Hand-over after the visit to the diagnostics laboratory group.

They fill 96-well plates by hand all day and want a hand-held electronic pipette with eight channels, for 2 to 20 µL, that fills or empties one column at a time. Their staff complain of sore thumbs and uneven doses. We plan 10,000 a year.

What it must do:
- Eight nozzles at 9 mm pitch, within 0.1 mm, to suit standard 96-well plates.
- Volume set in steps of 0.02 µL or finer. After dispensing, at least 20% of full volume as extra air to clear the last drop.
- Take their stock tips: 46 mm long, rim 5.9 mm across, sealing ring of 3.26 mm bore lying 7.3 mm above an inner stop shoulder. Seating takes about 5 N a tip and pulling off up to 7 N. A crooked rack can put 25 N on a single nozzle.
- Shed all eight tips with one thumb, 21 N at most.
- The row of tips turns full circle against the grip, by hand, and stays where it is put. Shedding works at every angle.
- Screen readable and controls under the thumb while the pipette is held upright over a plate.

Limits:
- 370 mm tall with tips, 100 mm wide across the row, 280 g.
- One hour of uninterrupted pipetting on a charge, from the 5 V micro-USB supplies on their benches. The cell can be changed without tools.
- Used at 4 to 40 °C, wiped with 70% ethanol or dilute bleach.
- Their technicians renew seals themselves, so the wet end must come off without opening the electronics.

Cost aim: 90 euros for parts and assembly, tips excluded.

The designer's answer:

**Twenty microlitres, eight times over**

I start with the dose. A piston pushes air, and the air moves the liquid. The air stretches a little under the hanging liquid, so the piston must sweep somewhat more than 20 µL. At 1.3 mm diameter the area is 1.33 mm². A 16 mm stroke sweeps 21.2 µL, and 5 mm more blows out another 6.6 µL, 31% of the working sweep.

Bought captive stepper actuators of 20 mm diameter move 0.02 mm per full step. That is 0.027 µL, too coarse, but a half step gives 0.013 µL. A 2 mm piston would give 0.031 µL per half step and miss the target. A 1 mm piston needs 35.5 mm of travel to move the same air, 14.5 mm more in the head and again in the actuator, for resolution nobody asked for.

One actuator per channel would allow separate doses. Eight of them weigh 8 x 36 = 288 g, over the limit before anything else is added, and eight in a row are 160 mm wide. So one actuator drives all the pistons through a common bar.

The bar must stay level. Two shafts at its ends would hold it best, but their holes would have to agree to hundredths across moulded parts, or the bar jams. I take one 2.99 mm ground shaft just behind the row and an 18 mm brass bearing reamed to 3 mm. The play tilts the bar by 0.01/18, which at the outer pistons, 31.5 mm out, is 0.018 mm or 0.023 µL either way.

The actuator only pushes, because the head has to come off. A return spring lifts the pistons and takes up backlash, with 5.1 N at the top and 8.6 N at the bottom. The seals should drag about 0.2 N each, 1.6 N in all. The actuator then works against about 10 N and is rated at 20 N. It finds zero on its own upper stop, which saves a sensor. The pistons keep 0.5 mm spare beyond both stops.

**Where the weight and length go**

The actuator stands in the grip, in line with the head. Stacking the 42 mm cell there too would bring the height from 336 to about 378 mm, over the limit. So the cell lies behind the screen, in a console that leans back 45°. The screen then faces the user, and joystick, two keys and ejector button lie under the thumb. A hook rests on the index finger.

Each motor coil has 46 ohm and gets 0.15 A. That needs 6.9 V, so the driver needs a step-up converter. The coils take 2 x 0.15² x 46 = 2.1 W; with conversion losses, screen and controller I count 2.8 W. A 1,200 mAh cell holds 4.4 Wh, or a good 1.5 hours. An 800 mAh cell would last barely an hour when new and less once aged.

**A head that turns, stays and comes off**

The actuator, the head's thread and the swivel bore must share an axis. If the shells formed them, the seam would split all three. A separate chassis in glass-filled PBT carries them, lying in notched ribs of both shells. The head's hollow stem turns in it, guided over 22 mm.

A coupling nut, M16 x 1, seats hard on the chassis and carries the stem's flange on its lip. A greased rubber ring of 1.5 mm cord lies above the flange in a gap of 1.25 mm. Its squeeze, a sixth, gives the friction, and it does not depend on how hard someone tightens the nut.

**Shedding tips with one thumb**

Eight tips let go at once would take 56 N. The ejector bar therefore has a stepped underside, 0.7 mm per pair from the middle outward. A tip's ring leaves its land after about 0.7 mm, so the pairs follow one another, with nothing to spare. The rod then meets 14 N from one pair and 4.9 N from two springs, about 19 N.

The stroke is 10 mm. The outer pair is touched at 7.8 mm and is free at 8.5 mm, which leaves 1.5 mm for play and bending. I estimate 1.1 mm of that is used, most of it in the yoke that carries the bar. An unfilled plastic, about four times softer, would use it all, so the yoke is glass-filled PBT. Button and rod push a collar, and the collar pushes the yoke's round sleeve, so the head's angle does not matter. The collar only slips over the rod and leaves with the head.

**Making it**

At 10,000 a year nearly every shape pays for a mould. The cost aim settles the cylinders: 80,000 a year with long fine bores are too dear to turn, so cylinder and nozzle are one PEI moulding. The nozzle lies wholly in the cavity and the seal's cup on the core, so no parting line crosses a sealing face. Outer shells and covers are PC-ABS, with 2 mm walls in the handle and 1.5 mm in the head, with draft and cored bosses.

Pistons are headed from 316 wire, ground and polished, with PEI knobs moulded on. The seals are moulded FKM, each held by a snap-in acetal retainer. A stamped spring clip holds all eight knobs without play. The guide shaft is ground, the bearing turned and the ejector rod turned.

I buy the actuator, joystick, key switches, display, protected cell, RFID tag, rubber rings, rod clips and screws.

**Putting it together**

Bearing, clip and shaft go into the pushbar. Each cylinder gets its seal, retainer and piston. Ring, nut, collar, yoke, springs and pushrod go on the stem, and the pushbar slides onto the pushrod's foot and holds the group together. The group drops into the rear cover, the eight cylinders slide in after it, and four screws close the front cover. The ejector bar snaps on last.

In the handle, the chassis with actuator and ejector goes into the rear shell, then driver board, main board, display, dome and keys. The front shell closes over them with the ejector held down, and six screws hold it. Window, name strip, cell and door follow. Then the head is screwed on, leak-tested and calibrated by weighing.

**Check against the brief**

- Pitch 9 mm within 0.1 mm: drawn at 9. The shanks have 0.1 mm of diametral play in the covers and the flanges are wedged. Neighbours wedged 0.05 mm toward each other use up the 0.1 mm before any moulding error, so the holes must fit closer. To be tested at the nozzle ends of moulded heads.
- Volume: 21.2 µL swept for 20 µL and about 0.3 µL of stretch, met by calculation. The dose delivered is to be tested by weighing.
- Steps: 0.013 µL with half steps against 0.02 µL, met by calculation. Whether each half step holds against the spring is to be tested.
- Extra air: met, 31% against 20%.
- Tips: the 3.30 mm nozzle land presses 0.04 mm into the ring, and the nozzle's end meets the shoulder. Seating force and leakage to be tested.
- 25 N on one nozzle: about 13 MPa where the shoulder bears, and roughly 25 MPa at the root of the rear cover's rib, both bearable once, with yields near 30 MPa for the PP tip and 55 MPa for PC-ABS. An outer nozzle also bends the stem and its fork, and the head can give a little on its rubber ring. To be tested.
- Thumb force: about 19 N along the rod before guide friction, to be tested. The button's top leans 45° to it, so a thumb pressing square needs 19 / cos 45° = 27 N and misses the 21 N: the top must lie square to the rod. If two pairs overlap fully, the 19 N rises to about 33 N and misses too, so the bar's steps and the stroke must grow.
- Turning and staying: full circle, met. I estimate 20 to 90 N mm, and the grease decides where in that range. To be tested.
- Shedding at every angle: met by the round sleeve.
- Screen and controls: the screen leans back 45°, and the thumb has about 50 mm to travel from the ejector button to the keys. Reach and reading are to be tested with users.
- Height 336 mm of 370, width 89 mm of 100, mass 240 g of 280: met.
- Running time: a good 1.5 hours by calculation against one, met with a new cell. An aged cell at 4 °C is to be tested.
- Charging and cell: the door opens by a fingernail, met. The shells have the micro-USB opening, but socket and charger aren't in the model yet.
- Temperature and wiping: PC-ABS, PEI, FKM and stainless steel are chosen for it. Stress cracking round the screws is to be tested. Seams, keys and USB opening have no gaskets, so the handle may be wiped but not sprayed.
- Service: met. With the collar held down the nut is bare, and the head comes off by the nut alone.
- Cost: not costed, and to be priced against the 90 euros before release. One actuator, moulded cylinders, a bought joystick and no zero sensor serve it.

The weak spots are my own trades. The ejector has about 0.4 mm of stroke in hand. The single guide leaves the outer channels slightly uneven, by 1.2% at 2 µL, and the laboratory has yet to say what it allows. Without a sensor, a lost step goes unnoticed until the next return to zero. I make no claim that the head can be autoclaved.

design.py (build123d, millimetres) builds the pieces and their assembly, and ends with product, the parts list, where each made piece names the folder of its shop programs. Its other words: bodies: what moves as one, the first standing still; joins: how the copies of a body hold; joints: a tree, each at 0 in the pose drawn; after: joints that move first; holds_by: the pair that keeps a setting, or hand, or load; loose: taken away before the rest moves; stops: copies that meet at the end of a range; followers: pushed along until they touch; springs: their two ends; cables: drawn only; order: each copy with the way it comes from, and how far; show: about six seconds of the product at work; stands: false if it is held, hung or bolted down; yearly: how many are made in a year; spec: the ratings, loads, sizes and flows of such a product; turn: leaves its place by turning; aside: pushed off its place meanwhile; harnesses: wires and cables with their ends, holds and runs, cut to length. Part 1 of 2:

FILE: design.py
"""Electronic 8-channel pipette, 2 to 20 uL."""

import math
from functools import cache

from build123d import *


def span(middle, width):
    return middle - width / 2, middle + width / 2


# The head is measured from its lower seam, the grip from its foot, the console from its face over the joystick.
HEAD_Z, GRIP_Z, LEAN = 66, 158, 45
HEAD, GRIP, FACE = Pos(0, 0, HEAD_Z), Pos(0, 0, GRIP_Z), Location((0, -6.5, 272.5), (LEAN, 0, 0))
GRIP_IN_FACE = FACE.inverse() * GRIP
SIDES = (-1, 1)
DRAFT, SHUT_OFF = 1, 3  # on walls, and on the edges of openings where steel shuts on steel
GATE_FLAT = 0.45  # sinks a gate's vestige under an edge that fits closely

# Channels: pitch 9, for 96-well plates
PITCH, CHANNELS = 9, 8
ROW = [PITCH * (k - (CHANNELS - 1) / 2) for k in range(CHANNELS)]
PISTON_D, PISTON_L, STROKE, BLOW_OUT = 1.3, 31.5, 16, 5  # 21 uL swept
TRAVEL = STROKE + BLOW_OUT
OVERTRAVEL = 0.5  # left to the pistons beyond both stops of the actuator, which finds its zero on the upper one
EJECT = 10

# Handle, in rows along the console: place, half width, back, seam, face, fullness of the front and of the back
HANDLE = [(-103, 10.5, -123, -110, -80.5, 0.57, 0.55), (-76, 12.5, -100.5, -83.5, -50.5, 0.58, 0.55), (-47, 14.6, -76.5, -55.5, -18.7, 0.6, 0.57),
          (-39, 15.1, -69.5, -47.5, -10.5, 0.62, 0.57), (-28, 15.6, -59, -36, -6.5, 0.7, 0.57), (-14, 16.1, -44, -21.5, -2.5, 0.88, 0.57),
          (0, 19.6, -29.5, -12, -0.3, 1, 0.7), (13, 22.9, -26.5, -8.5, 0, 1, 0.92), (30, 23.2, -26, -8.5, 0, 1, 0.92),
          (60, 23.2, -26, -8.5, 0, 1, 0.92), (81, 23.2, -26, -8.5, 0, 1, 0.92)]
TOP_U, TOP_END = 93.5, [(0.5, 0.99, 0.99), (0.76, 0.9, 0.92), (0.92, 0.62, 0.7), (1, 0.2, 0.22)]  # shares of length, width and height
WALL, CEILING = 2, -3.1
SEAM_LIP, LIP_INSET, LIP_GAP = 1, (0.9, 1.7), 0.1  # the front half of each housing laps into the rear one
TONGUE_W, TONGUE_H = 12, 5
WINDOW_HALF, WINDOW_U, WINDOW_SAG, WINDOW_W = 18, (30.5, 82.5), 2.4, -1.95
SCREEN, SCREEN_U, TAPE_T = (29.6, 41), 59, 0.1
DISH_FLOOR_R, DISH_W, DISH_TAPER = 13.5, -3.8, 15
KEY_EDGES = [(2, 22.3), (10, 19.8), (17.3, 14)], [(18.3, 24), (10.3, 27.2), (2, 28.5)]
KEY_AT, KEY_TOP, KEY_TRAVEL, KEY_FLANGE, KEY_PRESS = (10, 23.5), 0.9, 0.3, CEILING - 0.15, 0.09
BUTTON_HALF, BUTTON_Y, BUTTON_SAG, BUTTON_W, OPENING_U = 9.7, (-14.7, -23.4), 1, -4.6, (-16.5, -28, -40.8)
BUTTON_GAP, BUTTON_BACK_R = 0.3, 33.5
SHROUD_W = BUTTON_W - EJECT * math.cos(math.radians(LEAN))
STRIP_L, STRIP_W, STRIP_T = 65, 5.6, 1.5
STRIP = Location((0, -23.85, 33), (92.8, 0, 0))
HOOK = [(-22, 2, 33, 13), (-28.5, 11, 28.5, 9.5), (-34, 16.5, 26.3, 7.8), (-41, 19.3, 24.8, 6.3), (-48, 20.5, 23.5, 4)]  # depth, from, to, half width
TAG, TAG_AT = (5, 1, 4), (0, 22, -41)
BAY_HALF, BAY_U, BAY_FLOOR, BAY_RIM, DOOR_W, DOOR_HALF = 15.3, (31, 73.6, 81.5), -14.5, -13.3, -23.4, 16.5
CELL, CELL_U = (30, 42, 8), sum(BAY_U[:2]) / 2  # room to swell: 0.9 at its edges, 1.8 in the middle
DOOR_HOLLOW, CELL_PAD = 0.9, (14, 14, 2.5)
TOE, CATCH_WIDTH, CATCH_U, CATCH_W = (10, 1.5, 1.1), 7, 85, -22.4  # the door's toe, and the ledge for its catch

# Screws for plastics, 2.2 mm
PILOT_D, CLEAR_D, BOSS_D, WELL_D, WELL_RIM_R, WEB = 1.75, 2.5, 4.6, 7, 0.35, 1.6
SHELL_SCREWS = [(9.5, 85.5, -9.5, -10.5), (12.3, -15.5, -27, -27), (9.3, -63, -74, -74)]  # x, place, ends of the front and the rear boss
COVER_SCREWS, COVER_SEAT = [(15, 54.3), (40.8, 7)], 4

# Electronics
BOARD_T, MAIN_W, DRIVER_W = 1, -9.5, -19
MAIN_EDGE, MAIN_SCREW = [(18, 16), (18, 84), (13, 89), (5.2, 90.8), (4.7, 92.2)], (15, 28)
DRIVER_EDGE, DRIVER_SCREW = [(7.5, -17), (7.5, -11), (12.4, -8), (12.4, 24)], (6.5, 12.8)
DRIVER_REST = (10.8, -5, 2.6)  # posts that take the thumb's push: x, place, size
BOARD_SCREWS = [(DRIVER_SCREW, DRIVER_W), (MAIN_SCREW, MAIN_W)]
LCD, LCD_U, PAD, PAD_AT = (35, 49, 2.4), 58, (6, 10, 5.5), (14.5, 18.5)
SWITCH, SWITCH_H, PLUNGER_D, BATTERY_SOCKET = (4.5, 4.5, 3), 5, 2.4, (-7, 77.5)
DISPLAY_NETS = "GND +3V3 CS SCK DC MOSI LCD_RST +3V3 LED_K GND".split()
LINK_NETS = "VBAT VBAT VBAT GND GND GND MOTOR_ON A1 A2 B2 B1 JOY_SW JOY_Y JOY_X JOY_ON".split()
MOTOR_NETS = "COIL_A1 COIL_A2 COIL_B2 COIL_B1".split()
STICK, STICK_D, STICK_TOP, PIVOT_W, ROCK = (13.2, 13.2, 10), 3, -1.4, -12.2, 15
STICK_POT, STICK_SWITCH = (9.5, 3.2, 10), (8, 4.9, 5.5)  # potentiometers to the left and below, push switch above
DOME_R, DOME_TOP, CAP_D, CAP_T, PEG_D = 14.4, 0.3, 14, 1.8, 2.6

# Drive and ejector in the grip
PLATE_T, DECK_Z, FOOT_PLAN, DECK_PLAN, LEDGE_X = 2.5, 41, (9.7, 20.3, 9.3), (11.4, 22, 11.3), 4.5
SADDLE_Z, SADDLE_HALF, SWIVEL_PLAY = 12, 4.5, 0.15
THREAD_D, THREAD_L, THREAD_PITCH = 16, 8, 1
MOTOR_D, MOTOR_H, NOSE_D, NOSE_L, TAIL_L, MOTOR_SCREW_X, SHAFT_D = 20, 16.5, 7, 32, 22, 7.5, 3
MOTOR_Z = DECK_Z + PLATE_T
ROD_D, ROD_Y, ROD_Z, GROOVE_D, CLIP_T, PRESS = 3, -17.6, (-4.5, 93.5), 2.3, 0.6, 0.03
ROD_SEAT_D, KNURL_L, ROD_CHAMFERS, CLIP_Z = ROD_D - PRESS, 3.5, (0.5, 0.3), (SADDLE_Z - CLIP_T, SADDLE_Z + PLATE_T + EJECT)
GROOVE_W, GROOVE_Z = CLIP_T + 0.05, [z - 0.025 for z in CLIP_Z]
HUB_D, HUB_Z, BUTTON_SKIRT, BUSH_D, BUSH_Z, POST_HALF = 5.1, 80, 12.5, 6, 57, 3
COLLAR = [(-18, 9.6, 9.6, 0.55), (-13, 11.9, 14.8, 0.52), (-6.5, 12.6, 19.7, 0.43), (-0.6, 12.7, 20.5, 0.4)]  # height, radius, reach to the front, its fullness
SOCKET_D, SOCKET_TOP = 5.4, SADDLE_Z - 1.5  # the collar's socket, 15 deep
NUT_D, NUT_H, NUT_FLUTES = 20.6, 12.8, 10
SWIVEL_RING, RING_GAP, STEM_FLANGE = (11.5, 1.5), 1.25, (7.3, 2)  # the greased ring lies over the flange, squeezed by a sixth
LIP_Z = -THREAD_L - RING_GAP - STEM_FLANGE[1]

# Head
HEAD_HALF, HEAD_TOP_HALF, HEAD_H, SHOULDER_R, CORNER_R, HEAD_WALL = 44.5, 43.5, 60, 145, 8, 1.5
FRONT_DEPTH, FRONT_R, REAR_DEPTH, REAR_R, CROWN_R = 8, 5.5, 13.5, 6, 165
NECK_H, BLEND_R = 63.5, 3.5
FLOOR_R, ROOT_R = HEAD_WALL / 2, 0.4  # inside corners at the floors, and at the roots of the yoke's beam and of the rear cover's rib and screw wells
NECK = [(10.9, NECK_H), (10.85, 47), (6, 21)]
SLEEVE_R, SLEEVE_BORE_R, SLEEVE_Z, FLUTE_W, FLUTE_DEPTH, SIDE_FLUTE = 9.1, 7, (58, 74), 4, 0.8, (7.3, 3.4)
BAR_H, BAR_FOOT, BAR_STEP, BAR_HOLE_D, BAR_DECK = 14.3, (40.2, 4.6, 9.4), 0.7, 5.1, -8.3
NOZZLE_R, NOZZLE_L, SHANK_R, SHANK_L, SHANK_CONE = 1.65, 10, 2.5, 21.1, 1.2
TIP_L, TIP_RIM_R, TIP_WALL, TIP_PRESS, LAND_Z = 46, 2.95, 0.3, 0.04, 6.8  # the seal lies on a land, this far up the nozzle

# Inside the head
FLANGE, FLANGE_Z, CUP_R, CUP_BORE_R, CUP_H, SEAL_H, LUG_Z, LUG_W = (8.6, 11, 1.6), HEAD_WALL + 0.06, 3.4, 2.1, 9, 2, 4.5, 1.8
CUP_MOUTH_R, SEAL_LIP_R, SEAL_BAND_R, SEAL_CLAMP = 2.23, 0.55, 2.2, 0.3
RETAINER_T, ARM_T, FLANGE_GRIP = 0.9, 0.7, 0.02
SEAL_Z = FLANGE_Z + FLANGE[2]
WINDOW_SLOT = span(0, LUG_W + 0.3), span(FLANGE[2] + SEAL_H + LUG_Z - 0.85, 1.7)
PUSHBAR_Z = FLANGE_Z + CUP_H + TRAVEL + OVERTRAVEL
PUSHBAR_HALF, PUSHBAR_Y, PUSHBAR_H, PUSHBAR_WALL, SOCKET_H = 35.7, (-5.3, 3.6), 5.8, 1.3, 3
SOCKET_Z, JOINT_GAP = PUSHBAR_Z + PUSHBAR_H + SOCKET_H, 0.9
KNOB_D, KNOB_H, KNOB_NECK_D, KNOB_EDGE, DIMPLE = 5.4, 1.95, 3.3, 0.4, 0.15
LEAF_PRESS, LEAF_FREE = 0.1, 4.5  # each finger lies this far into its knob, and is bent so many degrees further: 2.1 N, against 0.2 N of drag
LEAF_T, LEAF_R, LEAF_ANGLE, FINGER_W, FINGER_L, LATCH_L, LATCH_X, SPINE = 0.1, 0.75, 26, 3, 3.1, 4.4, 18, (67, 1.4)
FINGERS = [(x, FINGER_L) for x in ROW] + [(s * LATCH_X, LATCH_L) for s in SIDES]
ROOF_SLOTS = [(span(s * LATCH_X, FINGER_W + 0.5), (PUSHBAR_Y[0] + 1, PUSHBAR_Y[0] + 3.2)) for s in SIDES]
PISTON = [(0, 0.7 - PISTON_L), (0.45, 0.7 - PISTON_L), (PISTON_D / 2, 1.1 - PISTON_L), (PISTON_D / 2, 0), (1.1, 0), (1.1, 0.7), (0, 0.7)]
GUIDE_D, GUIDE_Y, GUIDE_PLAY, BEARING_D, BEARING_L = 3, 7.1, 0.01, 4.5, 18
BEARING_TOP, GUIDE_TOP = 44.6, 46.6
STEM_D, STEM_Z, STEM_SQUARE, STEM_BORE_D, SPRING_SEAT = 11, SOCKET_Z + OVERTRAVEL, 7.4, 4.8, 49
FORK_Z, FORK_HOLLOW, FORK_W, RIB_T, SPIGOT_D = (42.8, 47.5), (44.1, 45.5), 12.6, 1.4, 13.4
PUSHROD_D, PUSHROD_NECK_D, PUSHROD_TOP, PUSHROD_HEAD = 4.2, 2, 95, (7.2, 2.5)
LEG_X, LEG_T, BEAM_Z = (36.2, 38.2), 4, (48.2, 52)

# Springs: wire, outside, active coils, free length, fitted length
RETURN_SPRING = (0.6, 7, 26, 74, PUSHROD_TOP - PUSHROD_HEAD[1] - SPRING_SEAT)  # 5 to 8.5 N; the seals drag 1.6 N at most, the actuator gives 20
SLEEVE_SPRING = (0.8, 13.2, 10, 32, SLEEVE_Z[1] - HEAD_WALL - FORK_Z[1])  # 1.3 to 3.2 N
BUTTON_SPRING = (0.35, 4.6, 16, 33, HUB_Z - BUSH_Z)  # 1.1 to 2.1 N


def turned(*outline):
    """A body of revolution about z, from (radius, height) points."""
    with BuildPart() as body:
        with BuildSketch(Plane.XZ):
            Polygon(*outline, align=None)
        revolve()
    return body.part


def block(x, y, z):
    return Solid.make_box(x[1] - x[0], y[1] - y[0], z[1] - z[0], Plane((x[0], y[0], z[0])))


def post(x, y, d, tip, root, draft=0.6):
    """A round boss or hole along z, d across at its tip and wider toward its root."""
    plane, length = Plane((x, y, tip), z_dir=(0, 0, root - tip)), abs(root - tip)
    if not draft:
        return Solid.make_cylinder(d / 2, length, plane)
    return Solid.make_cone(d / 2, d / 2 + length * math.tan(math.radians(draft)), length, plane)


def rib(x, y, tip, root, draft=0.6):
    """A rib or pocket along z, x by y at its tip and wider toward its root."""
    grow = abs(root - tip) * math.tan(math.radians(draft))
    return Solid.make_loft([Wire.make_polygon([(x[0] - g, y[0] - g, z), (x[1] + g, y[0] - g, z), (x[1] + g, y[1] + g, z), (x[0] - g, y[1] + g, z)])
                            for z, g in ((tip, 0), (root, grow))], ruled=True)


def quarter(half, base, tip, full, lean=0):
    """Control points of a curve from (half, base) to (0, tip); full: 0.55 is an ellipse, 1 nearly square."""
    rise = full * (tip - base)
    waist = half - math.copysign(lean * rise, half)
    return [(half, base), (waist, base + rise), (full * waist, tip), (0, tip)]


def arch(half, *shape):
    return [Edge.make_bezier(*quarter(s * half, *shape)) for s in SIDES]


def egg(half, front, back, z, full=0.55):
    return Pos(0, 0, z) * Wire(arch(half, 0, -front, full) + arch(half, 0, back, 0.55))


def both_sides(edge):
    return [*edge, *((-x, y) for x, y in reversed(edge))]


def handle_spans(inset=0):
    """The rows in threes: each three steer one stretch of a fair curve."""
    rows = []
    for before, (u, half, back, seam, face, *full), after in zip([HANDLE[0], *HANDLE], HANDLE, [*HANDLE[1:], HANDLE[-1]]):
        side, under, over = (inset * math.hypot(1, (after[i] - before[i]) / (after[0] - before[0])) for i in (1, 2, 4))
        rows.append((u, half - side, back + under, seam, face - over, *full))
    u, half, back, seam, face, *full = rows[-1]
    rows += [(u + a * (TOP_U - inset - u), b * half, seam + c * (back - seam), seam, seam + c * (face - seam), *full) for a, b, c in TOP_END]
    joints = [rows[0], *([(p + q) / 2 for p, q in zip(a, b)] for a, b in zip(rows[1:-2], rows[2:-1])), rows[-1]]
    return list(zip(joints, rows[1:-1], joints[1:]))


@cache
def handle_body(side, inset=0):
    """The handle before (1) or behind (-1) its seam; with an inset, the room inside, which reaches past the seam."""
    def section(row, s):
        u, half, back, seam, face, full_front, full_back = row
        tip, full = (face, full_front) if side > 0 else (back, full_back)
        return [(x, u, w) for x, w in quarter(s * half, seam - side * inset / 3, tip, full, 0.035)]

    spans = handle_spans(inset)
    skin = [Face.make_bezier_surface([section(row, s) for row in rows]) for rows in spans for s in SIDES]
    seam = [Face.make_bezier_surface([[section(row, s)[0] for s in SIDES] for row in rows]) for rows in spans]
    ends = [Face(Wire([*(Edge.make_bezier(*section(row, s)) for s in SIDES), Edge.make_line(*(section(row, s)[0] for s in SIDES))])) for row in (spans[0][0], spans[-1][-1])]
    return Solid(Shell(skin + seam + ends))


def seam_band(inset, under, over):
    """A slab that follows the handle's seam, inside its outline."""
    def corners(row):
        u, half, _, seam = row[:4]
        return [(-half, u, seam - under), (half, u, seam - under), (half, u, seam + over), (-half, u, seam + over)]

    spans = handle_spans(inset)
    sides = [Face.make_bezier_surface([[corners(row)[k - 1], corners(row)[k]] for row in rows]) for rows in spans for k in range(4)]
    return Solid(Shell(sides + [Face(Wire.make_polygon(corners(row))) for row in (spans[0][0], spans[-1][-1])]))


def seam_rebate():
    return seam_band(LIP_INSET[0] - LIP_GAP, SEAM_LIP + LIP_GAP, 1)


def below_foot(tongue):
    """All that lies under the grip's lower edge."""
    with BuildPart() as cut:
        with BuildSketch(Plane.XZ) as edge:
            Polygon(*both_sides([(0.01, -150), (80, -150), (80, 0)]), align=None)
            if tongue:
                Polygon((-TONGUE_W / 2, 0), (0, -TONGUE_H - 1.4), (TONGUE_W / 2, 0), align=None, mode=Mode.SUBTRACT)
                fillet(edge.vertices().filter_by(lambda v: abs(v.X) < 7 and v.Y > -10), 3)
        extrude(amount=200, both=True)
    return GRIP_IN_FACE * cut.part


def window_outline(grow=0):
    (low, high), half = WINDOW_U, WINDOW_HALF
    with BuildSketch() as outline:
        with BuildLine():
            ThreePointArc((-half, low), (0, low + WINDOW_SAG), (half, low))
            Line((half, low), (half, high))
            ThreePointArc((half, high), (0, high + WINDOW_SAG), (-half, high))
            Line((-half, high), (-half, low))
        make_face()
        fillet(outline.vertices().group_by(Axis.Y)[-1], 2.5)
        fillet(outline.vertices().group_by(Axis.Y)[0], 0.8)
        if grow:
            offset(amount=grow)
    return outline.sketch


def key_outline(grow=0):
    lower, upper = KEY_EDGES
    with BuildSketch() as outline:
        with BuildLine():
            ThreePointArc(*lower)
            Line(lower[-1], upper[0])
            ThreePointArc(*upper)
            Line(upper[-1], lower[0])
        make_face()
        fillet(outline.vertices(), 1.5)
        if grow:
            offset(amount=grow)
    return outline.sketch


def dish(under=0):
    """The hollow round the joystick, whose flanks run out at the corners of the ejector button; or the wall under it."""
    def outline(r, w):
        side = Vector(r, 0).rotate(Axis.Z, -DISH_TAPER)
        end = side + Vector(0, -15).rotate(Axis.Z, -DISH_TAPER)
        left = [(-p.X, p.Y) for p in (end, side)]
        return Pos(0, 0, w) * Wire([Edge.make_three_point_arc(side, (0, r), left[1]), *Wire.make_polygon([side, end, *left], close=False).edges()])

    return Solid.make_loft([outline(DISH_FLOOR_R + under / 2 + rise, DISH_W - under + rise) for rise in (0, 7)], ruled=True)


def dome_room():
    return Solid.make_sphere(DOME_R + 0.35, Plane.XY.offset(PIVOT_W))


def button_opening():
    (top, waist, low), half = OPENING_U, BUTTON_HALF + 0.25
    with BuildPart() as opening:
        with BuildSketch(Plane.XY.offset(-22)):
            with BuildLine():
                add(arch(half, waist, low, 0.6))
                add([Edge.make_line((s * half, waist), (s * half, top + 2 * BUTTON_SAG)) for s in SIDES])
                ThreePointArc((-half, top + 2 * BUTTON_SAG), (0, top), (half, top + 2 * BUTTON_SAG))
            make_face()
        extrude(amount=24, dir=(0, 0, 1))
    return opening.part - behind_button(BUTTON_GAP)


def behind_button(gap):
    return GRIP_IN_FACE * post(0, BUTTON_Y[0] + BUTTON_BACK_R, 2 * (BUTTON_BACK_R - gap), 60, 110, 0)


def shroud():
    """The wall behind the ejector button, which keeps the handle shut when the button is down"""
    return rib(span(0, 2 * BUTTON_HALF + 3), (OPENING_U[1] + 4, -12), SHROUD_W, BUTTON_W) - behind_button(BUTTON_GAP + 1.2)


def button_way():
    """The button's running room."""
    return GRIP_IN_FACE * Solid.extrude(Face(button_outline(-BUTTON_GAP, 62)), (0, 0, 22))


def ledges(side):
    """Ribs whose notches take the chassis's plates: from above in the front shell, from below in the rear one"""
    with BuildPart() as ribs:
        for (half, front, back), z in ((FOOT_PLAN, 0), (DECK_PLAN, DECK_Z)):
            z += PLATE_T * (side > 0)
            _, u, w = (GRIP_IN_FACE * Pos(0, 1.8 - front if side > 0 else back - 1, z)).position
            add([rib(span(s * LEDGE_X, RIB_T), span(u, 7), w - 2.5 * side, w + 12 * side) for s in SIDES])
            add(GRIP_IN_FACE * Solid.extrude(Face(egg(half + 0.05, front + 0.05, back + 0.05, z)), (0, 0, -12 * side)), mode=Mode.SUBTRACT)
        if side > 0:
            add(below_foot(False), mode=Mode.SUBTRACT)  # clear of the ejector collar
    return ribs.part


def hook(inset=0):
    rows = HOOK[:-1] if inset else HOOK
    return Solid.make_loft([Pos(0, (a + b) / 2, w + 0.3 * inset * (k == 0)) * Wire(arch(half - inset, 0, (b - a) / 2 - inset, 0.7) + arch(half - inset, 0, (a - b) / 2 + inset, 0.7))
                            for k, (w, a, b, half) in enumerate(rows)])


def usb_notch(side):  # micro USB
    return rib(span(0, 10.6), (TOP_U - 4, TOP_U + 2), MAIN_W + 1 + 2.2 * side, MAIN_W + 1 - 2 * side, 2)


def make_front_shell():
    with BuildPart() as room:
        add(handle_body(1, WALL))
        add([block((-30, 30), (12, 100), (CEILING, 5)), dish(1.6), shroud(), ledges(1)], mode=Mode.SUBTRACT)
        add([post(s * x, u, BOSS_D - 0.2, end, 2) for x, u, end, _ in SHELL_SCREWS for s in SIDES], mode=Mode.SUBTRACT)
    with BuildPart() as shell:
        add(handle_body(1))
        add(room.part, mode=Mode.SUBTRACT)
        add([post(s * x, u, BOSS_D - 0.2, end, end + 5.5) for x, u, end, _ in SHELL_SCREWS for s in SIDES])  # spigots
        add(seam_band(LIP_INSET[0], SEAM_LIP, 0.5) - seam_band(LIP_INSET[1], 2, 1))
        add([post(s * x, u, PILOT_D - 0.07, end + 7, end - 1) for x, u, end, _ in SHELL_SCREWS for s in SIDES], mode=Mode.SUBTRACT)
        add([dish(), dome_room(), button_opening(), button_way(), below_foot(True)], mode=Mode.SUBTRACT)
        with BuildSketch(Plane.XY.offset(WINDOW_W)):
            add(window_outline(0.15))
        extrude(amount=3, mode=Mode.SUBTRACT)
        with BuildSketch(Plane.XY.offset(-5)):
            add(key_outline(0.25))
            mirror(about=Plane.YZ)
            with Locations((0, SCREEN_U)):
                RectangleRounded(SCREEN[0] + 2, SCREEN[1] + 2, 1)
        extrude(amount=6, mode=Mode.SUBTRACT)
        with BuildSketch(Plane(GRIP_IN_FACE * STRIP)):
            with Locations((0, -0.5)):
                SlotOverall(STRIP_L + 1.4, STRIP_W + 0.4, rotation=90)
        extrude(amount=3, dir=(0, 0, 1), mode=Mode.SUBTRACT)
        add(usb_notch(1), mode=Mode.SUBTRACT)
    return shell.part


def toe_window():
    return rib(span(0, TOE[0] + 0.6), (BAY_U[0] - 2, BAY_U[0]), DOOR_W - TOE[2] - 0.1, BAY_RIM + 1, SHUT_OFF)


def catch_pocket():
    """With a notch for the finger nail."""
    return [rib(span(0, CATCH_WIDTH - 0.5), (BAY_U[2] - 1, CATCH_U - 0.4), BAY_RIM + 1, -30, SHUT_OFF),
            rib(span(0, CATCH_WIDTH + 2), (CATCH_U - 1, CATCH_U + 2.2), CATCH_W - 1.6, -30)]


def make_rear_shell():
    low, cell_end, high = BAY_U
    with BuildPart() as room:
        add([handle_body(-1, WALL), hook(1.6)])
        add([ledges(-1), rib(span(0, 2 * BAY_HALF + 3), (low - 1.5, high + 1.5), BAY_RIM, -30),
             rib(span(0, 13), (high, CATCH_U + 3.5), CATCH_W, -30)], mode=Mode.SUBTRACT)  # battery bay
        for s in SIDES:
            add([post(s * x, u, WELL_D, end + 8 * (end == meet), end - 25) for x, u, meet, end in SHELL_SCREWS], mode=Mode.SUBTRACT)
            add([post(s * x, u, BOSS_D, w - BOARD_T, -36) for (x, u), w in BOARD_SCREWS], mode=Mode.SUBTRACT)
            add(post(s * DRIVER_REST[0], *DRIVER_REST[1:], DRIVER_W - BOARD_T, -36), mode=Mode.SUBTRACT)
    with BuildPart() as shell:
        add([handle_body(-1), hook()])
        add([room.part, seam_rebate(), below_foot(False), usb_notch(-1)], mode=Mode.SUBTRACT)
        for s in SIDES:
            for x, u, meet, end in SHELL_SCREWS:
                add([post(s * x, u, BOSS_D, meet, meet + 8), post(s * x, u, CLEAR_D, end + 1, end - 3, 0), post(s * x, u, BOSS_D, end - WEB, end - 30)], mode=Mode.SUBTRACT)
            add([post(s * x, u, PILOT_D, w - 7.1, w, 0) for (x, u), w in BOARD_SCREWS], mode=Mode.SUBTRACT)
        add([rib(span(0, 2 * BAY_HALF), (low, cell_end), BAY_FLOOR, -30), rib(span(0, 2 * DOOR_HALF + 0.2), (low, high), DOOR_W, -30),
             rib(span(0, 25), (cell_end - 1, high - 0.1), BAY_RIM + 1, -30), toe_window(), *catch_pocket()], mode=Mode.SUBTRACT)
        for x, u, _, end in SHELL_SCREWS[1:]:  # the wells leave the grip at a slant, so their rims are rounded
            rims = shell.edges().filter_by(GeomType.BSPLINE).filter_by_position(Axis.Z, end - 30, end - WEB)
            fillet(rims.filter_by(lambda e: math.hypot(abs(e.center().X) - x, e.center().Y - u) < BOSS_D / 2 + 0.5), WELL_RIM_R)
    return shell.part


def loop_flanks():
    """The width of the door's sprung loop, which narrows toward its bend."""
    return rib(span(0, CATCH_WIDTH), span(CATCH_U, 14), DOOR_W, BAY_RIM, -SHUT_OFF) + block(span(0, CATCH_WIDTH), span(CATCH_U, 14), (-30, DOOR_W))


def make_battery_door():  # a rigid toe below; above, a square catch on a sprung loop, which a nail draws back by 0.7
    low, end, top = BAY_U[0] + 0.25, BAY_U[2] - 0.25, BAY_RIM - 1
    with BuildPart() as catch:
        with BuildSketch(Plane.YZ) as loop:
            tab, hold = CATCH_U - 0.25, CATCH_W + 0.1
            Polygon((end - 1.1, DOOR_W), (end, DOOR_W), (end + 0.15, top - 1.1), (end + 1.3, top - 1.1), (tab - 1.1, hold + 0.8), (tab - 1.05, hold - 3.4), (tab - 0.05, hold - 3.4),
                    (tab, hold), (CATCH_U + 0.7, hold), (CATCH_U + 0.7, hold + 0.4), (tab - 0.3, hold + 2.3), (end + 2.3, top), (end - 0.9, top), align=None)
            fillet(loop.vertices().group_by(Axis.Y)[-2], 0.5)
            fillet(loop.vertices().group_by(Axis.Y)[-1], 1.4)
        extrude(amount=CATCH_WIDTH, both=True)
        add(loop_flanks(), mode=Mode.INTERSECT)
    with BuildPart() as door:
        add(handle_body(-1))
        add(block(span(0, 2 * DOOR_HALF - 0.2), (low, end), (-30, DOOR_W)), mode=Mode.INTERSECT)
        add(rib(span(0, 22), span(CELL_U, CELL[1] - 4), DOOR_W - DOOR_HOLLOW, DOOR_W + 1, 30), mode=Mode.SUBTRACT)
        add([block(span(0, TOE[0]), (low - TOE[1], low), (DOOR_W - TOE[2], DOOR_W)), catch.part])
    return door.part


def make_window():
    with BuildPart() as window:
        with BuildSketch(Plane.XY.offset(WINDOW_W + TAPE_T)):
            add(window_outline())
            with Locations((0, WINDOW_U[1] + WINDOW_SAG)):  # a flat for the gate on the crown of the top edge
                Rectangle(2 * WINDOW_HALF, 2 * GATE_FLAT, mode=Mode.SUBTRACT)
        extrude(amount=3)
        add(handle_body(1), mode=Mode.INTERSECT)
    return window.part


def make_window_tape():
    with BuildPart() as tape:
        with BuildSketch():
            add(window_outline())
            with Locations((0, SCREEN_U)):
                RectangleRounded(*SCREEN, 0.5, mode=Mode.SUBTRACT)
        extrude(amount=TAPE_T)
    return tape.part


def make_right_key():
    with BuildPart() as key:
        loft([Pos(0, 0, w) * key_outline(inset) for w, inset in ((KEY_FLANGE, 0.01), (KEY_TOP, -0.06))])
        fillet(key.edges().group_by(Axis.Z)[-1], 0.7)
        with BuildSketch(Plane.XY.offset(KEY_FLANGE - 1)):  # flange
            add(key_outline(0.9))
            Rectangle(29, 80, mode=Mode.INTERSECT)
            add(key_outline())
        extrude(amount=1)
        loft([Pos(0, 0, w) * key_outline(inset) for w, inset in ((KEY_FLANGE - 1, -1.1), (KEY_TOP - 1.4, -1.15))], mode=Mode.SUBTRACT)
        seat = MAIN_W + SWITCH_H  # a socket whose three flats grip the switch's plunger
        add([post(*KEY_AT, BOSS_D, seat - 1.4, KEY_TOP - 1), rib(span(KEY_AT[0], 2.6), span(KEY_AT[1], 6.4), KEY_FLANGE - 0.9, KEY_TOP - 1)])
        with BuildSketch(Plane((*KEY_AT, seat))):
            Circle(PLUNGER_D / 2 + 0.1)
            RegularPolygon((PLUNGER_D - KEY_PRESS) / 2, 3, major_radius=False, rotation=90, mode=Mode.INTERSECT)
        extrude(amount=-2, mode=Mode.SUBTRACT)
        add(post(*KEY_AT, 1.4, KEY_TOP - 1.4, seat - 1), mode=Mode.SUBTRACT)
    return key.part


def make_left_key():
    return make_right_key().mirror(Plane.YZ)


def make_dome():
    """About the joystick's pivot."""
    top, rim = DOME_TOP - PIVOT_W, 4.3
    with BuildPart() as dome:
        for radius, z, mode in ((DOME_R, top, Mode.ADD), (DOME_R - 1.3, top - 1.4, Mode.SUBTRACT)):
            with BuildSketch(Plane.XZ):
                Circle(radius)
                Polygon((0, rim), (20, rim), (20, z), (0, z), align=None, mode=Mode.INTERSECT)
            revolve(mode=mode)
        add([post(0, 0, 5.4, 5.5, top - 0.5), post(0, 0, PEG_D - 0.06, top + CAP_T, top - 0.5, 0)])
        with BuildSketch(Plane.XY.offset(STICK_TOP - PIVOT_W)):
            add(stick_outline(0.04))
        extrude(amount=-6, mode=Mode.SUBTRACT)
    return dome.part


def make_cap():
    with BuildPart() as cap:
        add(post(0, 0, CAP_D, 0, CAP_T, 0))
        fillet(cap.edges().sort_by(Axis.Z)[-1], 1.2)
        with BuildSketch():
            Circle(PEG_D / 2)
            with PolarLocations(3, 4):
                Polygon((0, -1.6), (1.8, 0), (0, 1.6), align=None)
        extrude(amount=CAP_T, mode=Mode.SUBTRACT)
    return cap.part


def make_name_strip():
    with BuildPart() as strip:
        with BuildSketch():
            SlotOverall(STRIP_L, STRIP_W, rotation=90)
        extrude(amount=STRIP_T)
        fillet(strip.edges().group_by(Axis.Z)[-1], 1.3)
    return strip.part


def make_board(edge, holes):
    with BuildPart() as board:
        with BuildSketch():
            Polygon(*both_sides(edge), align=None)
            with Locations(*holes):
                Circle(CLEAR_D / 2, mode=Mode.SUBTRACT)
        extrude(amount=BOARD_T)
    return board.part


MAIN_HOLES = [(s * x, u) for x, u in (MAIN_SCREW, SHELL_SCREWS[0][:2]) for s in SIDES]
DRIVER_HOLES = [(s * DRIVER_SCREW[0], DRIVER_SCREW[1]) for s in SIDES]


def make_main_board():
    return make_board(MAIN_EDGE, MAIN_HOLES)


def make_driver_board():
    return make_board(DRIVER_EDGE, DRIVER_HOLES)


def make_slab(length, width, height):
    with BuildPart() as slab:
        Box(length, width, height, align=(Align.CENTER, Align.CENTER, Align.MIN))
    return slab.part


def make_display_pad():  # as cut; board and display squeeze it to 4
    return make_slab(*PAD)


def make_battery_pad():  # as cut; door and cell squeeze it to 1.8
    return make_slab(*CELL_PAD)


def stem_seat():
    """The long, slightly tapered bore in which the head swivels."""
    return post(0, 0, STEM_D + SWIVEL_PLAY, SADDLE_Z + PLATE_T, -THREAD_L)


def rod_way():
    """A notch for the collar's socket, and over it the rod's lower guide."""
    return [rib(span(0, SOCKET_D + 1), (ROD_Y - 5, ROD_Y + SOCKET_D / 2 + 0.5), PLATE_T + 1, -THREAD_L), post(0, ROD_Y, ROD_D + 0.2, SADDLE_Z + PLATE_T, PLATE_T, 0)]


def make_chassis():  # foot, saddle plate and motor deck on two posts; a ball-ended key reaches the motor screws at 5 degrees
    storeys = (PLATE_T, SADDLE_Z), (SADDLE_Z + PLATE_T, DECK_Z)
    with BuildPart() as chassis:
        add(Solid.make_loft([egg(*FOOT_PLAN, 0), egg(*FOOT_PLAN, 0).moved(Pos(0, 0, PLATE_T)), egg(*DECK_PLAN, DECK_Z), egg(*DECK_PLAN, MOTOR_Z)], ruled=True))
        add([post(0, 0, THREAD_D, -THREAD_L, 0, 0), post(0, ROD_Y, BUSH_D, BUSH_Z, MOTOR_Z)])
        with Locations(Plane.YZ):
            add([rib((-30, 30), z, POST_HALF * s, 13 * s) for z in storeys for s in SIDES], mode=Mode.SUBTRACT)
        add([block(sorted((s * SADDLE_HALF, s * 13)), (-30, 30), (SADDLE_Z - 1, SADDLE_Z + PLATE_T + 1)) for s in SIDES], mode=Mode.SUBTRACT)
        add([block(span(0, 2 * POST_HALF + 2), y, z) for y in ((-30, -10.5), (-6.5, 6.2), (10.2, 30)) for z in storeys], mode=Mode.SUBTRACT)
        add([stem_seat(), *rod_way(), post(0, 0, NOSE_D + 0.15, DECK_Z - 1, MOTOR_Z, 0), post(0, ROD_Y, ROD_D + 0.2, DECK_Z - 1, BUSH_Z),
             *(post(s * MOTOR_SCREW_X, 0, 2.4, DECK_Z - 1, MOTOR_Z, 0) for s in SIDES)], mode=Mode.SUBTRACT)
    return chassis.part


def button_outline(inset, z):
    (back, front), half = BUTTON_Y, BUTTON_HALF - 0.1 - inset
    corner = back + 1.4 * BUTTON_SAG - inset
    return Pos(0, 0, z) * Wire([*arch(half, corner, front + inset, 0.63), Edge.make_three_point_arc((-half, corner), (0, back - inset), (half, corner))])


def button_body(inset=0):
    """A D-shaped column whose top lies along the console."""
    return Solid.make_loft([button_outline(inset - 0.25, 65), button_outline(inset + 0.6, 103)], ruled=True).split(button_slope(BUTTON_W - 1.3 * inset), Keep.BOTTOM)


def button_slope(w):
    return Plane(GRIP.inverse() * FACE * Pos(0, 0, w))


def make_ejector_button():
    with BuildPart() as button:
        add(button_body())
        fillet(button.faces().sort_by(Axis.Z)[-1].edges().sort_by(Axis.Y)[:-1], 0.8)
        add(button_body(1.2), mode=Mode.SUBTRACT)
        split(bisect_by=button_slope(BUTTON_W - BUTTON_SKIRT), keep=Keep.TOP)
        add(post(0, ROD_Y, HUB_D, HUB_Z, 100).split(button_slope(BUTTON_W - 1), Keep.BOTTOM))
        add([post(0, ROD_Y, ROD_SEAT_D, ROD_Z[1], 70, 0), post(0, ROD_Y, ROD_D + 0.05, ROD_Z[1] - 4.5, 70)], mode=Mode.SUBTRACT)
    return button.part


def make_ejector_rod():  # knurled for the button, and grooved for the two clips that end its stroke
    (low, high), (lead, edge), r, groove = ROD_Z, ROD_CHAMFERS, ROD_D / 2, GROOVE_D / 2
    grooves = [point for z in GROOVE_Z for point in ((r, z), (groove, z), (groove, z + GROOVE_W), (r, z + GROOVE_W))]
    return turned((0, low), (r - lead, low), (r, low + lead), *grooves, (r, high - edge), (r - edge, high), (0, high))


def collar_body(inset=0):
    return Solid.make_loft([egg(r - inset, front - 1.25 * inset, r - inset, z + 0.1 * inset, full) for z, r, front, full in COLLAR])


def collar_notch():
    """Bares the nut at the back."""
    with BuildPart() as notch:
        with BuildSketch(Plane.YZ) as outline:
            Polygon((-3, -6.3), (20, -6.3), (20, 1), (-3.5, 1), align=None)
            fillet(outline.vertices().group_by(Axis.Y)[0], 1.5)
        extrude(amount=20, both=True)
    return notch.part


def make_ejector_collar():  # it rides on the head; its socket only slips over the rod, so the head comes off by the nut alone
    floor, socket = COLLAR[0][0], post(0, ROD_Y, SOCKET_D, SOCKET_TOP, COLLAR[0][0], 0.5)
    with BuildPart() as collar:
        add(collar_body())
        add(collar_body(HEAD_WALL) - block((-20, 20), (-30, 20), (floor - 1, floor + HEAD_WALL)) - socket, mode=Mode.SUBTRACT)
        add(socket.split(Plane.XY.offset(COLLAR[-1][0] - 1)))
        add([post(0, 0, SPIGOT_D + 0.3, floor, floor + 2, 0), post(0, ROD_Y, ROD_D + 0.08, ROD_Z[0], SOCKET_TOP, 0.5), collar_notch()], mode=Mode.SUBTRACT)
    return collar.part


def make_coupling_nut():  # it seats hard on the chassis; the flange slides on its lip, and the swivel ring does not touch it
    with BuildPart() as nut:
        add(turned((STEM_D / 2 + 0.15, -NUT_H), (NUT_D / 2 - 1.6, -NUT_H), (NUT_D / 2 - 0.5, -NUT_H + 3), (NUT_D / 2, 0), (THREAD_D / 2, 0),
                   (THREAD_D / 2, -THREAD_L), (THREAD_D / 2 - 0.1, LIP_Z), (STEM_D / 2 + 0.15, LIP_Z)))
        with PolarLocations(NUT_D / 2 + 0.9, NUT_FLUTES):
            add(post(0, 0, 3, 0, -NUT_H, 3), mode=Mode.SUBTRACT)
    return nut.part


def make_stem():  # its spigot turns in the chassis's foot and saddle plate, guided over 22
    r, (flange_r, flange_t) = STEM_D / 2, STEM_FLANGE
    flange, top = GRIP_Z - HEAD_Z + LIP_Z, GRIP_Z - HEAD_Z + SADDLE_Z + PLATE_T
    with BuildPart() as stem:
        add([post(0, 0, STEM_D, STEM_Z, flange, 0), post(0, 0, 2 * flange_r, flange, flange + flange_t, 0), post(0, 0, STEM_D, top, flange + flange_t)])
        chamfer(stem.edges().sort_by(Axis.Z)[-1], 0.3)
        with BuildSketch(Plane.XY.offset(FORK_Z[0] + 0.03)):
            Circle(r + 1)
            Polygon(*both_sides([(STEM_SQUARE / 2 - 0.05, -STEM_SQUARE / 2), (STEM_SQUARE / 2, 0), (STEM_SQUARE / 2 - 0.05, STEM_SQUARE / 2)]), align=None, mode=Mode.SUBTRACT)
        extrude(amount=FORK_Z[1] - FORK_Z[0] - 0.06, mode=Mode.SUBTRACT)
        add(block(span(0, 2.4), (0, r - 0.05), (FORK_HOLLOW[1], GUIDE_TOP - 0.1)))  # key before the guide shaft
        add([post(0, 0, 7.5, SPRING_SEAT, top, 0.5), post(0, 0, STEM_BORE_D, SPRING_SEAT, STEM_Z), post(0, GUIDE_Y, BEARING_D + 0.6, STEM_Z, BEARING_TOP, 0)], mode=Mode.SUBTRACT)
    return stem.part


def head_outline(inset):
    with BuildSketch() as outline:
        Polygon(*both_sides([(HEAD_HALF - inset, inset), (HEAD_TOP_HALF - inset, HEAD_H + 1)]), align=None)
        with Locations((0, HEAD_H - SHOULDER_R)):
            Circle(SHOULDER_R - inset, mode=Mode.INTERSECT)
        fillet(outline.vertices().filter_by(lambda v: v.Y > 10 and abs(v.X) > 10), CORNER_R - inset)
    return outline.sketch


def head_lip(grow=0):
    """Along the covers' sides and shoulders; grown, its rebate."""
    with BuildPart() as lip:
        with BuildSketch(Plane.XZ):
            add(head_outline(LIP_INSET[0] - grow))
            add(head_outline(HEAD_WALL + grow), mode=Mode.SUBTRACT)
            with Locations((0, 0), (0, HEAD_H)):
                Rectangle(30 - 2 * grow, 20, mode=Mode.SUBTRACT)
            Rectangle(3 * HEAD_HALF, 2 * (HEAD_WALL + 1 - grow), mode=Mode.SUBTRACT)
        extrude(amount=SEAM_LIP + grow, dir=(0, 1, 0))
    return lip.part


@cache
def head_body(side, inset=0):
    """The head before (1) or behind (-1) its seam; with an inset, the room inside."""
    depth, edge_r = (FRONT_DEPTH, FRONT_R) if side > 0 else (REAR_DEPTH, REAR_R)
    with BuildPart() as body:
        with BuildSketch(Plane.XZ):
            add(head_outline(inset))
        extrude(amount=depth - inset + (side < 0), dir=(0, -side, 0), taper=DRAFT)
        if side < 0:
            add(post(0, depth - CROWN_R, 2 * (CROWN_R - inset), -1, NECK_H, 0), mode=Mode.INTERSECT)
        fillet(body.faces().sort_by(Axis((0, 0, 0), (0, -side, 0)))[-1].edges().filter_by(lambda e: e.center().Z > 5), edge_r - inset)
        with BuildSketch(Plane.XZ):  # the neck, which fades into the face
            with BuildLine():
                neck = ThreePointArc(*[(r - inset, min(z, NECK_H - inset)) for r, z in NECK])
                Polyline(neck @ 1, (0, (neck @ 1).Y), (0, NECK_H - inset), neck @ 0)
            make_face()
        revolve(revolution_arc=-180 * side)
        if not inset:
            fillet(body.faces().filter_by(GeomType.REVOLUTION).edges().filter_by(GeomType.BSPLINE), BLEND_R)
    return body.part


def sleeve_outline():
    with BuildSketch() as outline:
        Circle(SLEEVE_R)
        with GridLocations(0, 2 * (SLEEVE_R - FLUTE_DEPTH) + FLUTE_W, 1, 2):
            Rectangle(FLUTE_W, FLUTE_W, mode=Mode.SUBTRACT)
        with GridLocations(*(2 * v + FLUTE_W for v in SIDE_FLUTE), 2, 2):
            Rectangle(FLUTE_W, FLUTE_W, mode=Mode.SUBTRACT)
    return outline.sketch


def head_notches(side):
    """Where sleeve, nozzles and ejector legs leave the head."""
    with BuildPart() as notches:
        add(post(0, 0, 2 * SLEEVE_R + 0.5, NECK_H - 3, NECK_H + 1, 0))
        add(block(span(0, FLUTE_W - 0.6), span(-side * (SLEEVE_R + 0.5), 2), (0, 70)), mode=Mode.SUBTRACT)
        add([post(x, 0, 2 * SHANK_R + 0.1, -1, 2.5, 0) for x in ROW])
        add([block(span(s * sum(LEG_X) / 2, 2.5), span(0, LEG_T + 0.4), (-1, 2.5)) for s in SIDES])
    return notches.part


def make_cover(side):
    shelf = SEAL_Z + (0.05 if side > 0 else -FLANGE_GRIP)  # the flanges wedge between the drafts of floor and rear rib
    with BuildPart() as room:
        add(head_body(side, HEAD_WALL))
        fillet(room.faces().sort_by(Axis.Z)[0].edges().filter_by(lambda e: abs(e.center().Y) > 0.1), FLOOR_R)
        add(Plane.XZ * rib(span(0, 71), (shelf, shelf + RIB_T), side * (CUP_R + 0.5), side * 14), mode=Mode.SUBTRACT)  # rib over the flanges
        if side < 0:
            fillet(room.edges(Select.NEW).filter_by(lambda e: e.length > 2 * RIB_T), ROOT_R)
            add([Plane.XZ * post(s * x, z, WELL_D, WEB - COVER_SEAT, -14) for x, z in COVER_SCREWS for s in SIDES], mode=Mode.SUBTRACT)
            fillet(room.edges(Select.NEW).filter_by(lambda e: e.center().Y > COVER_SEAT - WEB + 0.05), ROOT_R)
        with Locations(Plane.XZ):  # boxed fork round the stem, bosses
            add(rib(span(0, FORK_W), (FORK_Z[0] + 0.05, FORK_Z[1] - 0.05), 0, side * 14) - rib(span(0, FORK_W - 2 * RIB_T), FORK_HOLLOW, side * 15, -side), mode=Mode.SUBTRACT)
            add([post(s * x, z, BOSS_D, 0, side * 14, DRAFT) for x, z in COVER_SCREWS for s in SIDES], mode=Mode.SUBTRACT)
    with BuildPart() as cover:
        add(head_body(side))
        add([room.part, head_notches(side)], mode=Mode.SUBTRACT)
        add(head_lip(LIP_GAP * (side < 0)), mode=Mode.ADD if side > 0 else Mode.SUBTRACT)
        with Locations(Plane.XZ):
            add(rib(span(0, STEM_SQUARE), (FORK_Z[0] - 1, FORK_Z[1] + 1), side * (STEM_SQUARE / 2 + 0.05), -side), mode=Mode.SUBTRACT)
            for x, z in [(s * x, z) for x, z in COVER_SCREWS for s in SIDES]:
                add(post(x, z, PILOT_D - 0.07, 6.1, 0) if side > 0 else [post(x, z, CLEAR_D, 0, -5, 0), post(x, z, BOSS_D, -COVER_SEAT, -14)], mode=Mode.SUBTRACT)
        if side < 0:  # slots that pinch the guide shaft, shut by the cylinders' flanges and the stem's key, and a way for the bearing
            for width, low, top in ((GUIDE_D - 0.1, SEAL_Z - 0.5, GUIDE_TOP), (BEARING_D + 0.6, STEM_Z, BEARING_TOP)):
                with BuildSketch(Plane.XY.offset(low)):
                    SlotCenterPoint((0, 0), (0, GUIDE_Y), width)
                extrude(amount=top - low, mode=Mode.SUBTRACT)
    return cover.part


def make_front_cover():
    return make_cover(1)


def make_rear_cover():
    return make_cover(-1)


def make_ejector_yoke():
    """Glass-filled for stiffness: what its beam gives is lost to the last pair of tips."""
    (inner, outer), (low, top) = LEG_X, SLEEVE_Z
    with BuildPart() as yoke:
        extrude(Pos(0, 0, low) * sleeve_outline(), top - low)
        add([post(0, 0, 2 * SLEEVE_R + 0.2, BEAM_Z[0], low, 0), post(0, 0, SPIGOT_D, top, top + HEAD_WALL, 0)])
        with BuildSketch(Plane.XZ):  # beam and legs with their barbs
            Polygon((6, BEAM_Z[0]), (inner, BEAM_Z[0]), (inner, BAR_DECK - 3.5), (inner + 1, BAR_DECK - 3.5), (outer - 0.1, BAR_DECK - 1.9), (outer - 0.1, BAR_DECK - 1.55),
                    (outer - 0.6, BAR_DECK - 1.55), (outer - 0.6, BAR_DECK), (outer, BAR_DECK), (outer, BEAM_Z[1] - 1), (outer - 1, BEAM_Z[1]),
                    (12, BEAM_Z[1]), (10.5, low - 0.5), (6, low - 0.5), align=None)
            mirror(about=Plane.YZ)
        extrude(amount=LEG_T / 2, both=True)
        fillet(yoke.edges().filter_by(GeomType.CIRCLE).filter_by_position(Axis.Z, BEAM_Z[1], low - ROOT_R), ROOT_R)  # the beam's roots on the sleeve
        add([post(0, 0, 2 * SLEEVE_BORE_R - 0.3, top - HEAD_WALL, BEAM_Z[0] - 1), post(0, 0, STEM_D + 0.3, top + HEAD_WALL, low, 0),
             rib(span(0, FORK_W + 0.5), (-12, 12), low, BEAM_Z[0] - 1)], mode=Mode.SUBTRACT)
    return yoke.part


def bar_body(inset=0):
    with BuildPart() as body:
        for z, (half, front, back), radius in ((-0.1, (HEAD_HALF, FRONT_DEPTH, REAR_DEPTH), FRONT_R), (-BAR_H, BAR_FOOT, 3.8)):
            with BuildSketch(Plane.XY.offset(z)) as plan:
                with Locations((0, 20 - front + inset)):
                    Rectangle(2 * (half - inset), 40)
                with Locations((0, back - CROWN_R)):
                    Circle(CROWN_R - inset, mode=Mode.INTERSECT)
                fillet(plan.vertices(), radius - inset)
        loft()
    return body.part


def below_steps(lift=0):
    """All that lies under the bar's steps, which strip the tips pair by pair."""
    return [block(span(s * (k * PITCH + 25), 50), (-20, 20), (-BAR_H - 1, k * BAR_STEP - BAR_H + lift)) for k in range(CHANNELS // 2) for s in SIDES]


def make_ejector_bar():
    leg = sum(LEG_X) / 2
    with BuildPart() as room:
        add(bar_body(HEAD_WALL))
        add([*below_steps(HEAD_WALL), *(rib(span(s * (leg + 2.6), 11), (-20, 20), BAR_DECK, -BAR_H) for s in SIDES)], mode=Mode.SUBTRACT)
        floors = room.faces().filter_by(Plane.XY).sort_by(Axis.Z)[:-1]
        fillet(floors.edges().filter_by(lambda e: abs(e.center().X) > leg or e.bounding_box().size.X > 0.1), FLOOR_R)
    with BuildPart() as bar:
        add(bar_body())
        add([room.part, *below_steps(), *(post(x, 0, BAR_HOLE_D, -BAR_H, -BAR_H + 4, 0) for x in ROW)], mode=Mode.SUBTRACT)
        for s in SIDES:
            add([block(span(s * (leg - 0.6), 2.1), span(0, LEG_T + 0.2), (-BAR_H, BAR_DECK)), block(span(s * (leg - 0.2), 2.9), span(0, LEG_T + 0.2), (-BAR_H, BAR_DECK - 1.5))], mode=Mode.SUBTRACT)
    return bar.part


def make_cylinder():
    """From the underside of its flange. A cone leads the ejector bar back onto the shank; the seal passes the windows in a wider mouth."""
    end, seat = -SHANK_L - NOZZLE_L, FLANGE[2]
    with BuildPart() as cylinder:
        Box(*FLANGE, align=(Align.CENTER, Align.CENTER, Align.MIN))
        add(turned((0, end), (NOZZLE_R - 0.3, end), (NOZZLE_R - 0.15, end + 0.4), (NOZZLE_R - 0.1, end + LAND_Z - 0.6), (NOZZLE_R, end + LAND_Z), (NOZZLE_R, -SHANK_L),
                   (SHANK_R - 0.2, SHANK_CONE - SHANK_L), (SHANK_R, 0), (CUP_R, seat), (CUP_R - 0.07, CUP_H), (0, CUP_H)))
        add(turned((0, end), (0.42, end), (0.53, 0.3 - SHANK_L), (0.85, 0.9 - SHANK_L), (1.05, seat), (CUP_BORE_R, seat), (CUP_BORE_R, seat + 1.3),
                   (CUP_MOUTH_R, seat + SEAL_H - 0.2), (CUP_MOUTH_R + 0.05, CUP_H - 0.4), (CUP_MOUTH_R + 0.2, CUP_H), (0, CUP_H)), mode=Mode.SUBTRACT)
        add(block((-5, 5), *WINDOW_SLOT), mode=Mode.SUBTRACT)  # windows
    return cylinder.part


def make_seal():  # as moulded, and greased: the retainer clamps its ring, and only its thin skirt bears on the piston, with 0.65 N
    lip, band, top = SEAL_LIP_R, SEAL_BAND_R, SEAL_H + SEAL_CLAMP
    return turned((1.5, 0), (2, 0), (band, 0.6), (band, 0.85), (2.05, 1.4), (2, top), (1.6, top), (1.45, SEAL_H - 0.1), (1.1, SEAL_H - 0.1),
                  (lip, 0.85), (lip, 0.6), (lip + 0.25, 0.6), (1.2, 1.3), (1.4, 1.3))

def make_retainer():  # a washer whose two arms spring into the cylinder's windows
    r = CUP_MOUTH_R - 0.05
    with BuildPart() as retainer:
        add(turned((r - ARM_T, 0), (r, 0), (r, LUG_Z - 1.3), (r + 0.43, LUG_Z - 0.2), (r + 0.43, LUG_Z), (r - ARM_T + 0.1, LUG_Z)))
        add(rib((-5, 5), span(0, LUG_W - 0.1), LUG_Z, 0, SHUT_OFF), mode=Mode.INTERSECT)
        add(post(0, 0, 2 * r, 0, RETAINER_T, 0))
        add(post(0, 0, PISTON_D + 0.3, 0, RETAINER_T, 0), mode=Mode.SUBTRACT)
        add(block((-r, r), span(r, 2 * GATE_FLAT), (0, RETAINER_T)), mode=Mode.SUBTRACT)
    return retainer.part


def make_piston():  # from the underside of its knob
    return turned(*PISTON)


def make_piston_knob():
    with BuildPart() as knob:
        add(turned((0, -1.2), (KNOB_NECK_D / 2, -1.2), (KNOB_NECK_D / 2, 0), (KNOB_D / 2 - KNOB_EDGE, 0), (KNOB_D / 2, KNOB_EDGE),
                   (KNOB_D / 2, KNOB_H - KNOB_EDGE), (KNOB_D / 2 - 0.5, KNOB_H), (2, KNOB_H), (FINGER_W / 2, KNOB_H - DIMPLE), (0, KNOB_H - DIMPLE)))
        add(make_piston(), mode=Mode.SUBTRACT)
    return knob.part


def make_pushbar():
    (front, back), wall, top = PUSHBAR_Y, PUSHBAR_WALL, PUSHBAR_H + SOCKET_H
    with BuildPart() as channel:
        add(Plane.XZ * rib(span(0, 2 * (PUSHBAR_HALF - wall) - 0.2), (wall + 0.03, PUSHBAR_H - wall - 0.03), -back, 1 - front))
        fillet(channel.edges().filter_by(lambda e: e.center().Y > front), wall / 2)
    with BuildPart() as bar:
        with Locations(Plane.XZ):
            add([rib(span(0, 2 * PUSHBAR_HALF - 0.2), (0.07, PUSHBAR_H - 0.07), -front, -back), rib(span(0, 7), (PUSHBAR_H - 1, top - 0.07), 2.8, -back)])
            add(block(span(0, 2 * PUSHBAR_HALF - 0.2), (0.07, PUSHBAR_H - 0.07), (-back - wall, -back)))
        fillet(bar.edges().filter_by(Axis.X).group_by(Axis.Y)[-1], wall - 0.1)
        chamfer(bar.edges().filter_by(Axis.X).filter_by(lambda e: e.center().Z > top - 1).sort_by(Axis.Y)[0], 0.5)  # leads the joint ring in
        with BuildSketch(Plane.XY.offset(0.1)):
            Polygon(*both_sides([(3.55, back), (3.5, GUIDE_Y)]), align=None)
            with Locations((0, GUIDE_Y)):
                Circle(3.5)
        extrude(amount=top - 0.2)
        add([channel.part, post(0, GUIDE_Y, BEARING_D, top, 0, 0)], mode=Mode.SUBTRACT)
        with Locations(Plane.XZ):
            add([rib(span(0, PUSHROD_D + 0.2), (PUSHBAR_H + 0.05, top - wall), -PUSHROD_D / 2 - 0.1, 1 - front),
                 rib(span(0, PUSHROD_NECK_D + 0.2), (top - 2, top + 1), -PUSHROD_NECK_D / 2 - 0.1, 1 - front),
                 *(rib(span(x, KNOB_NECK_D + 0.2), (-1, 2), -KNOB_NECK_D / 2 - 0.1, 1 - front) for x in ROW)], mode=Mode.SUBTRACT)
        add([block(x, y, (PUSHBAR_H - 2, top)) for x, y in ROOF_SLOTS], mode=Mode.SUBTRACT)
    return bar.part
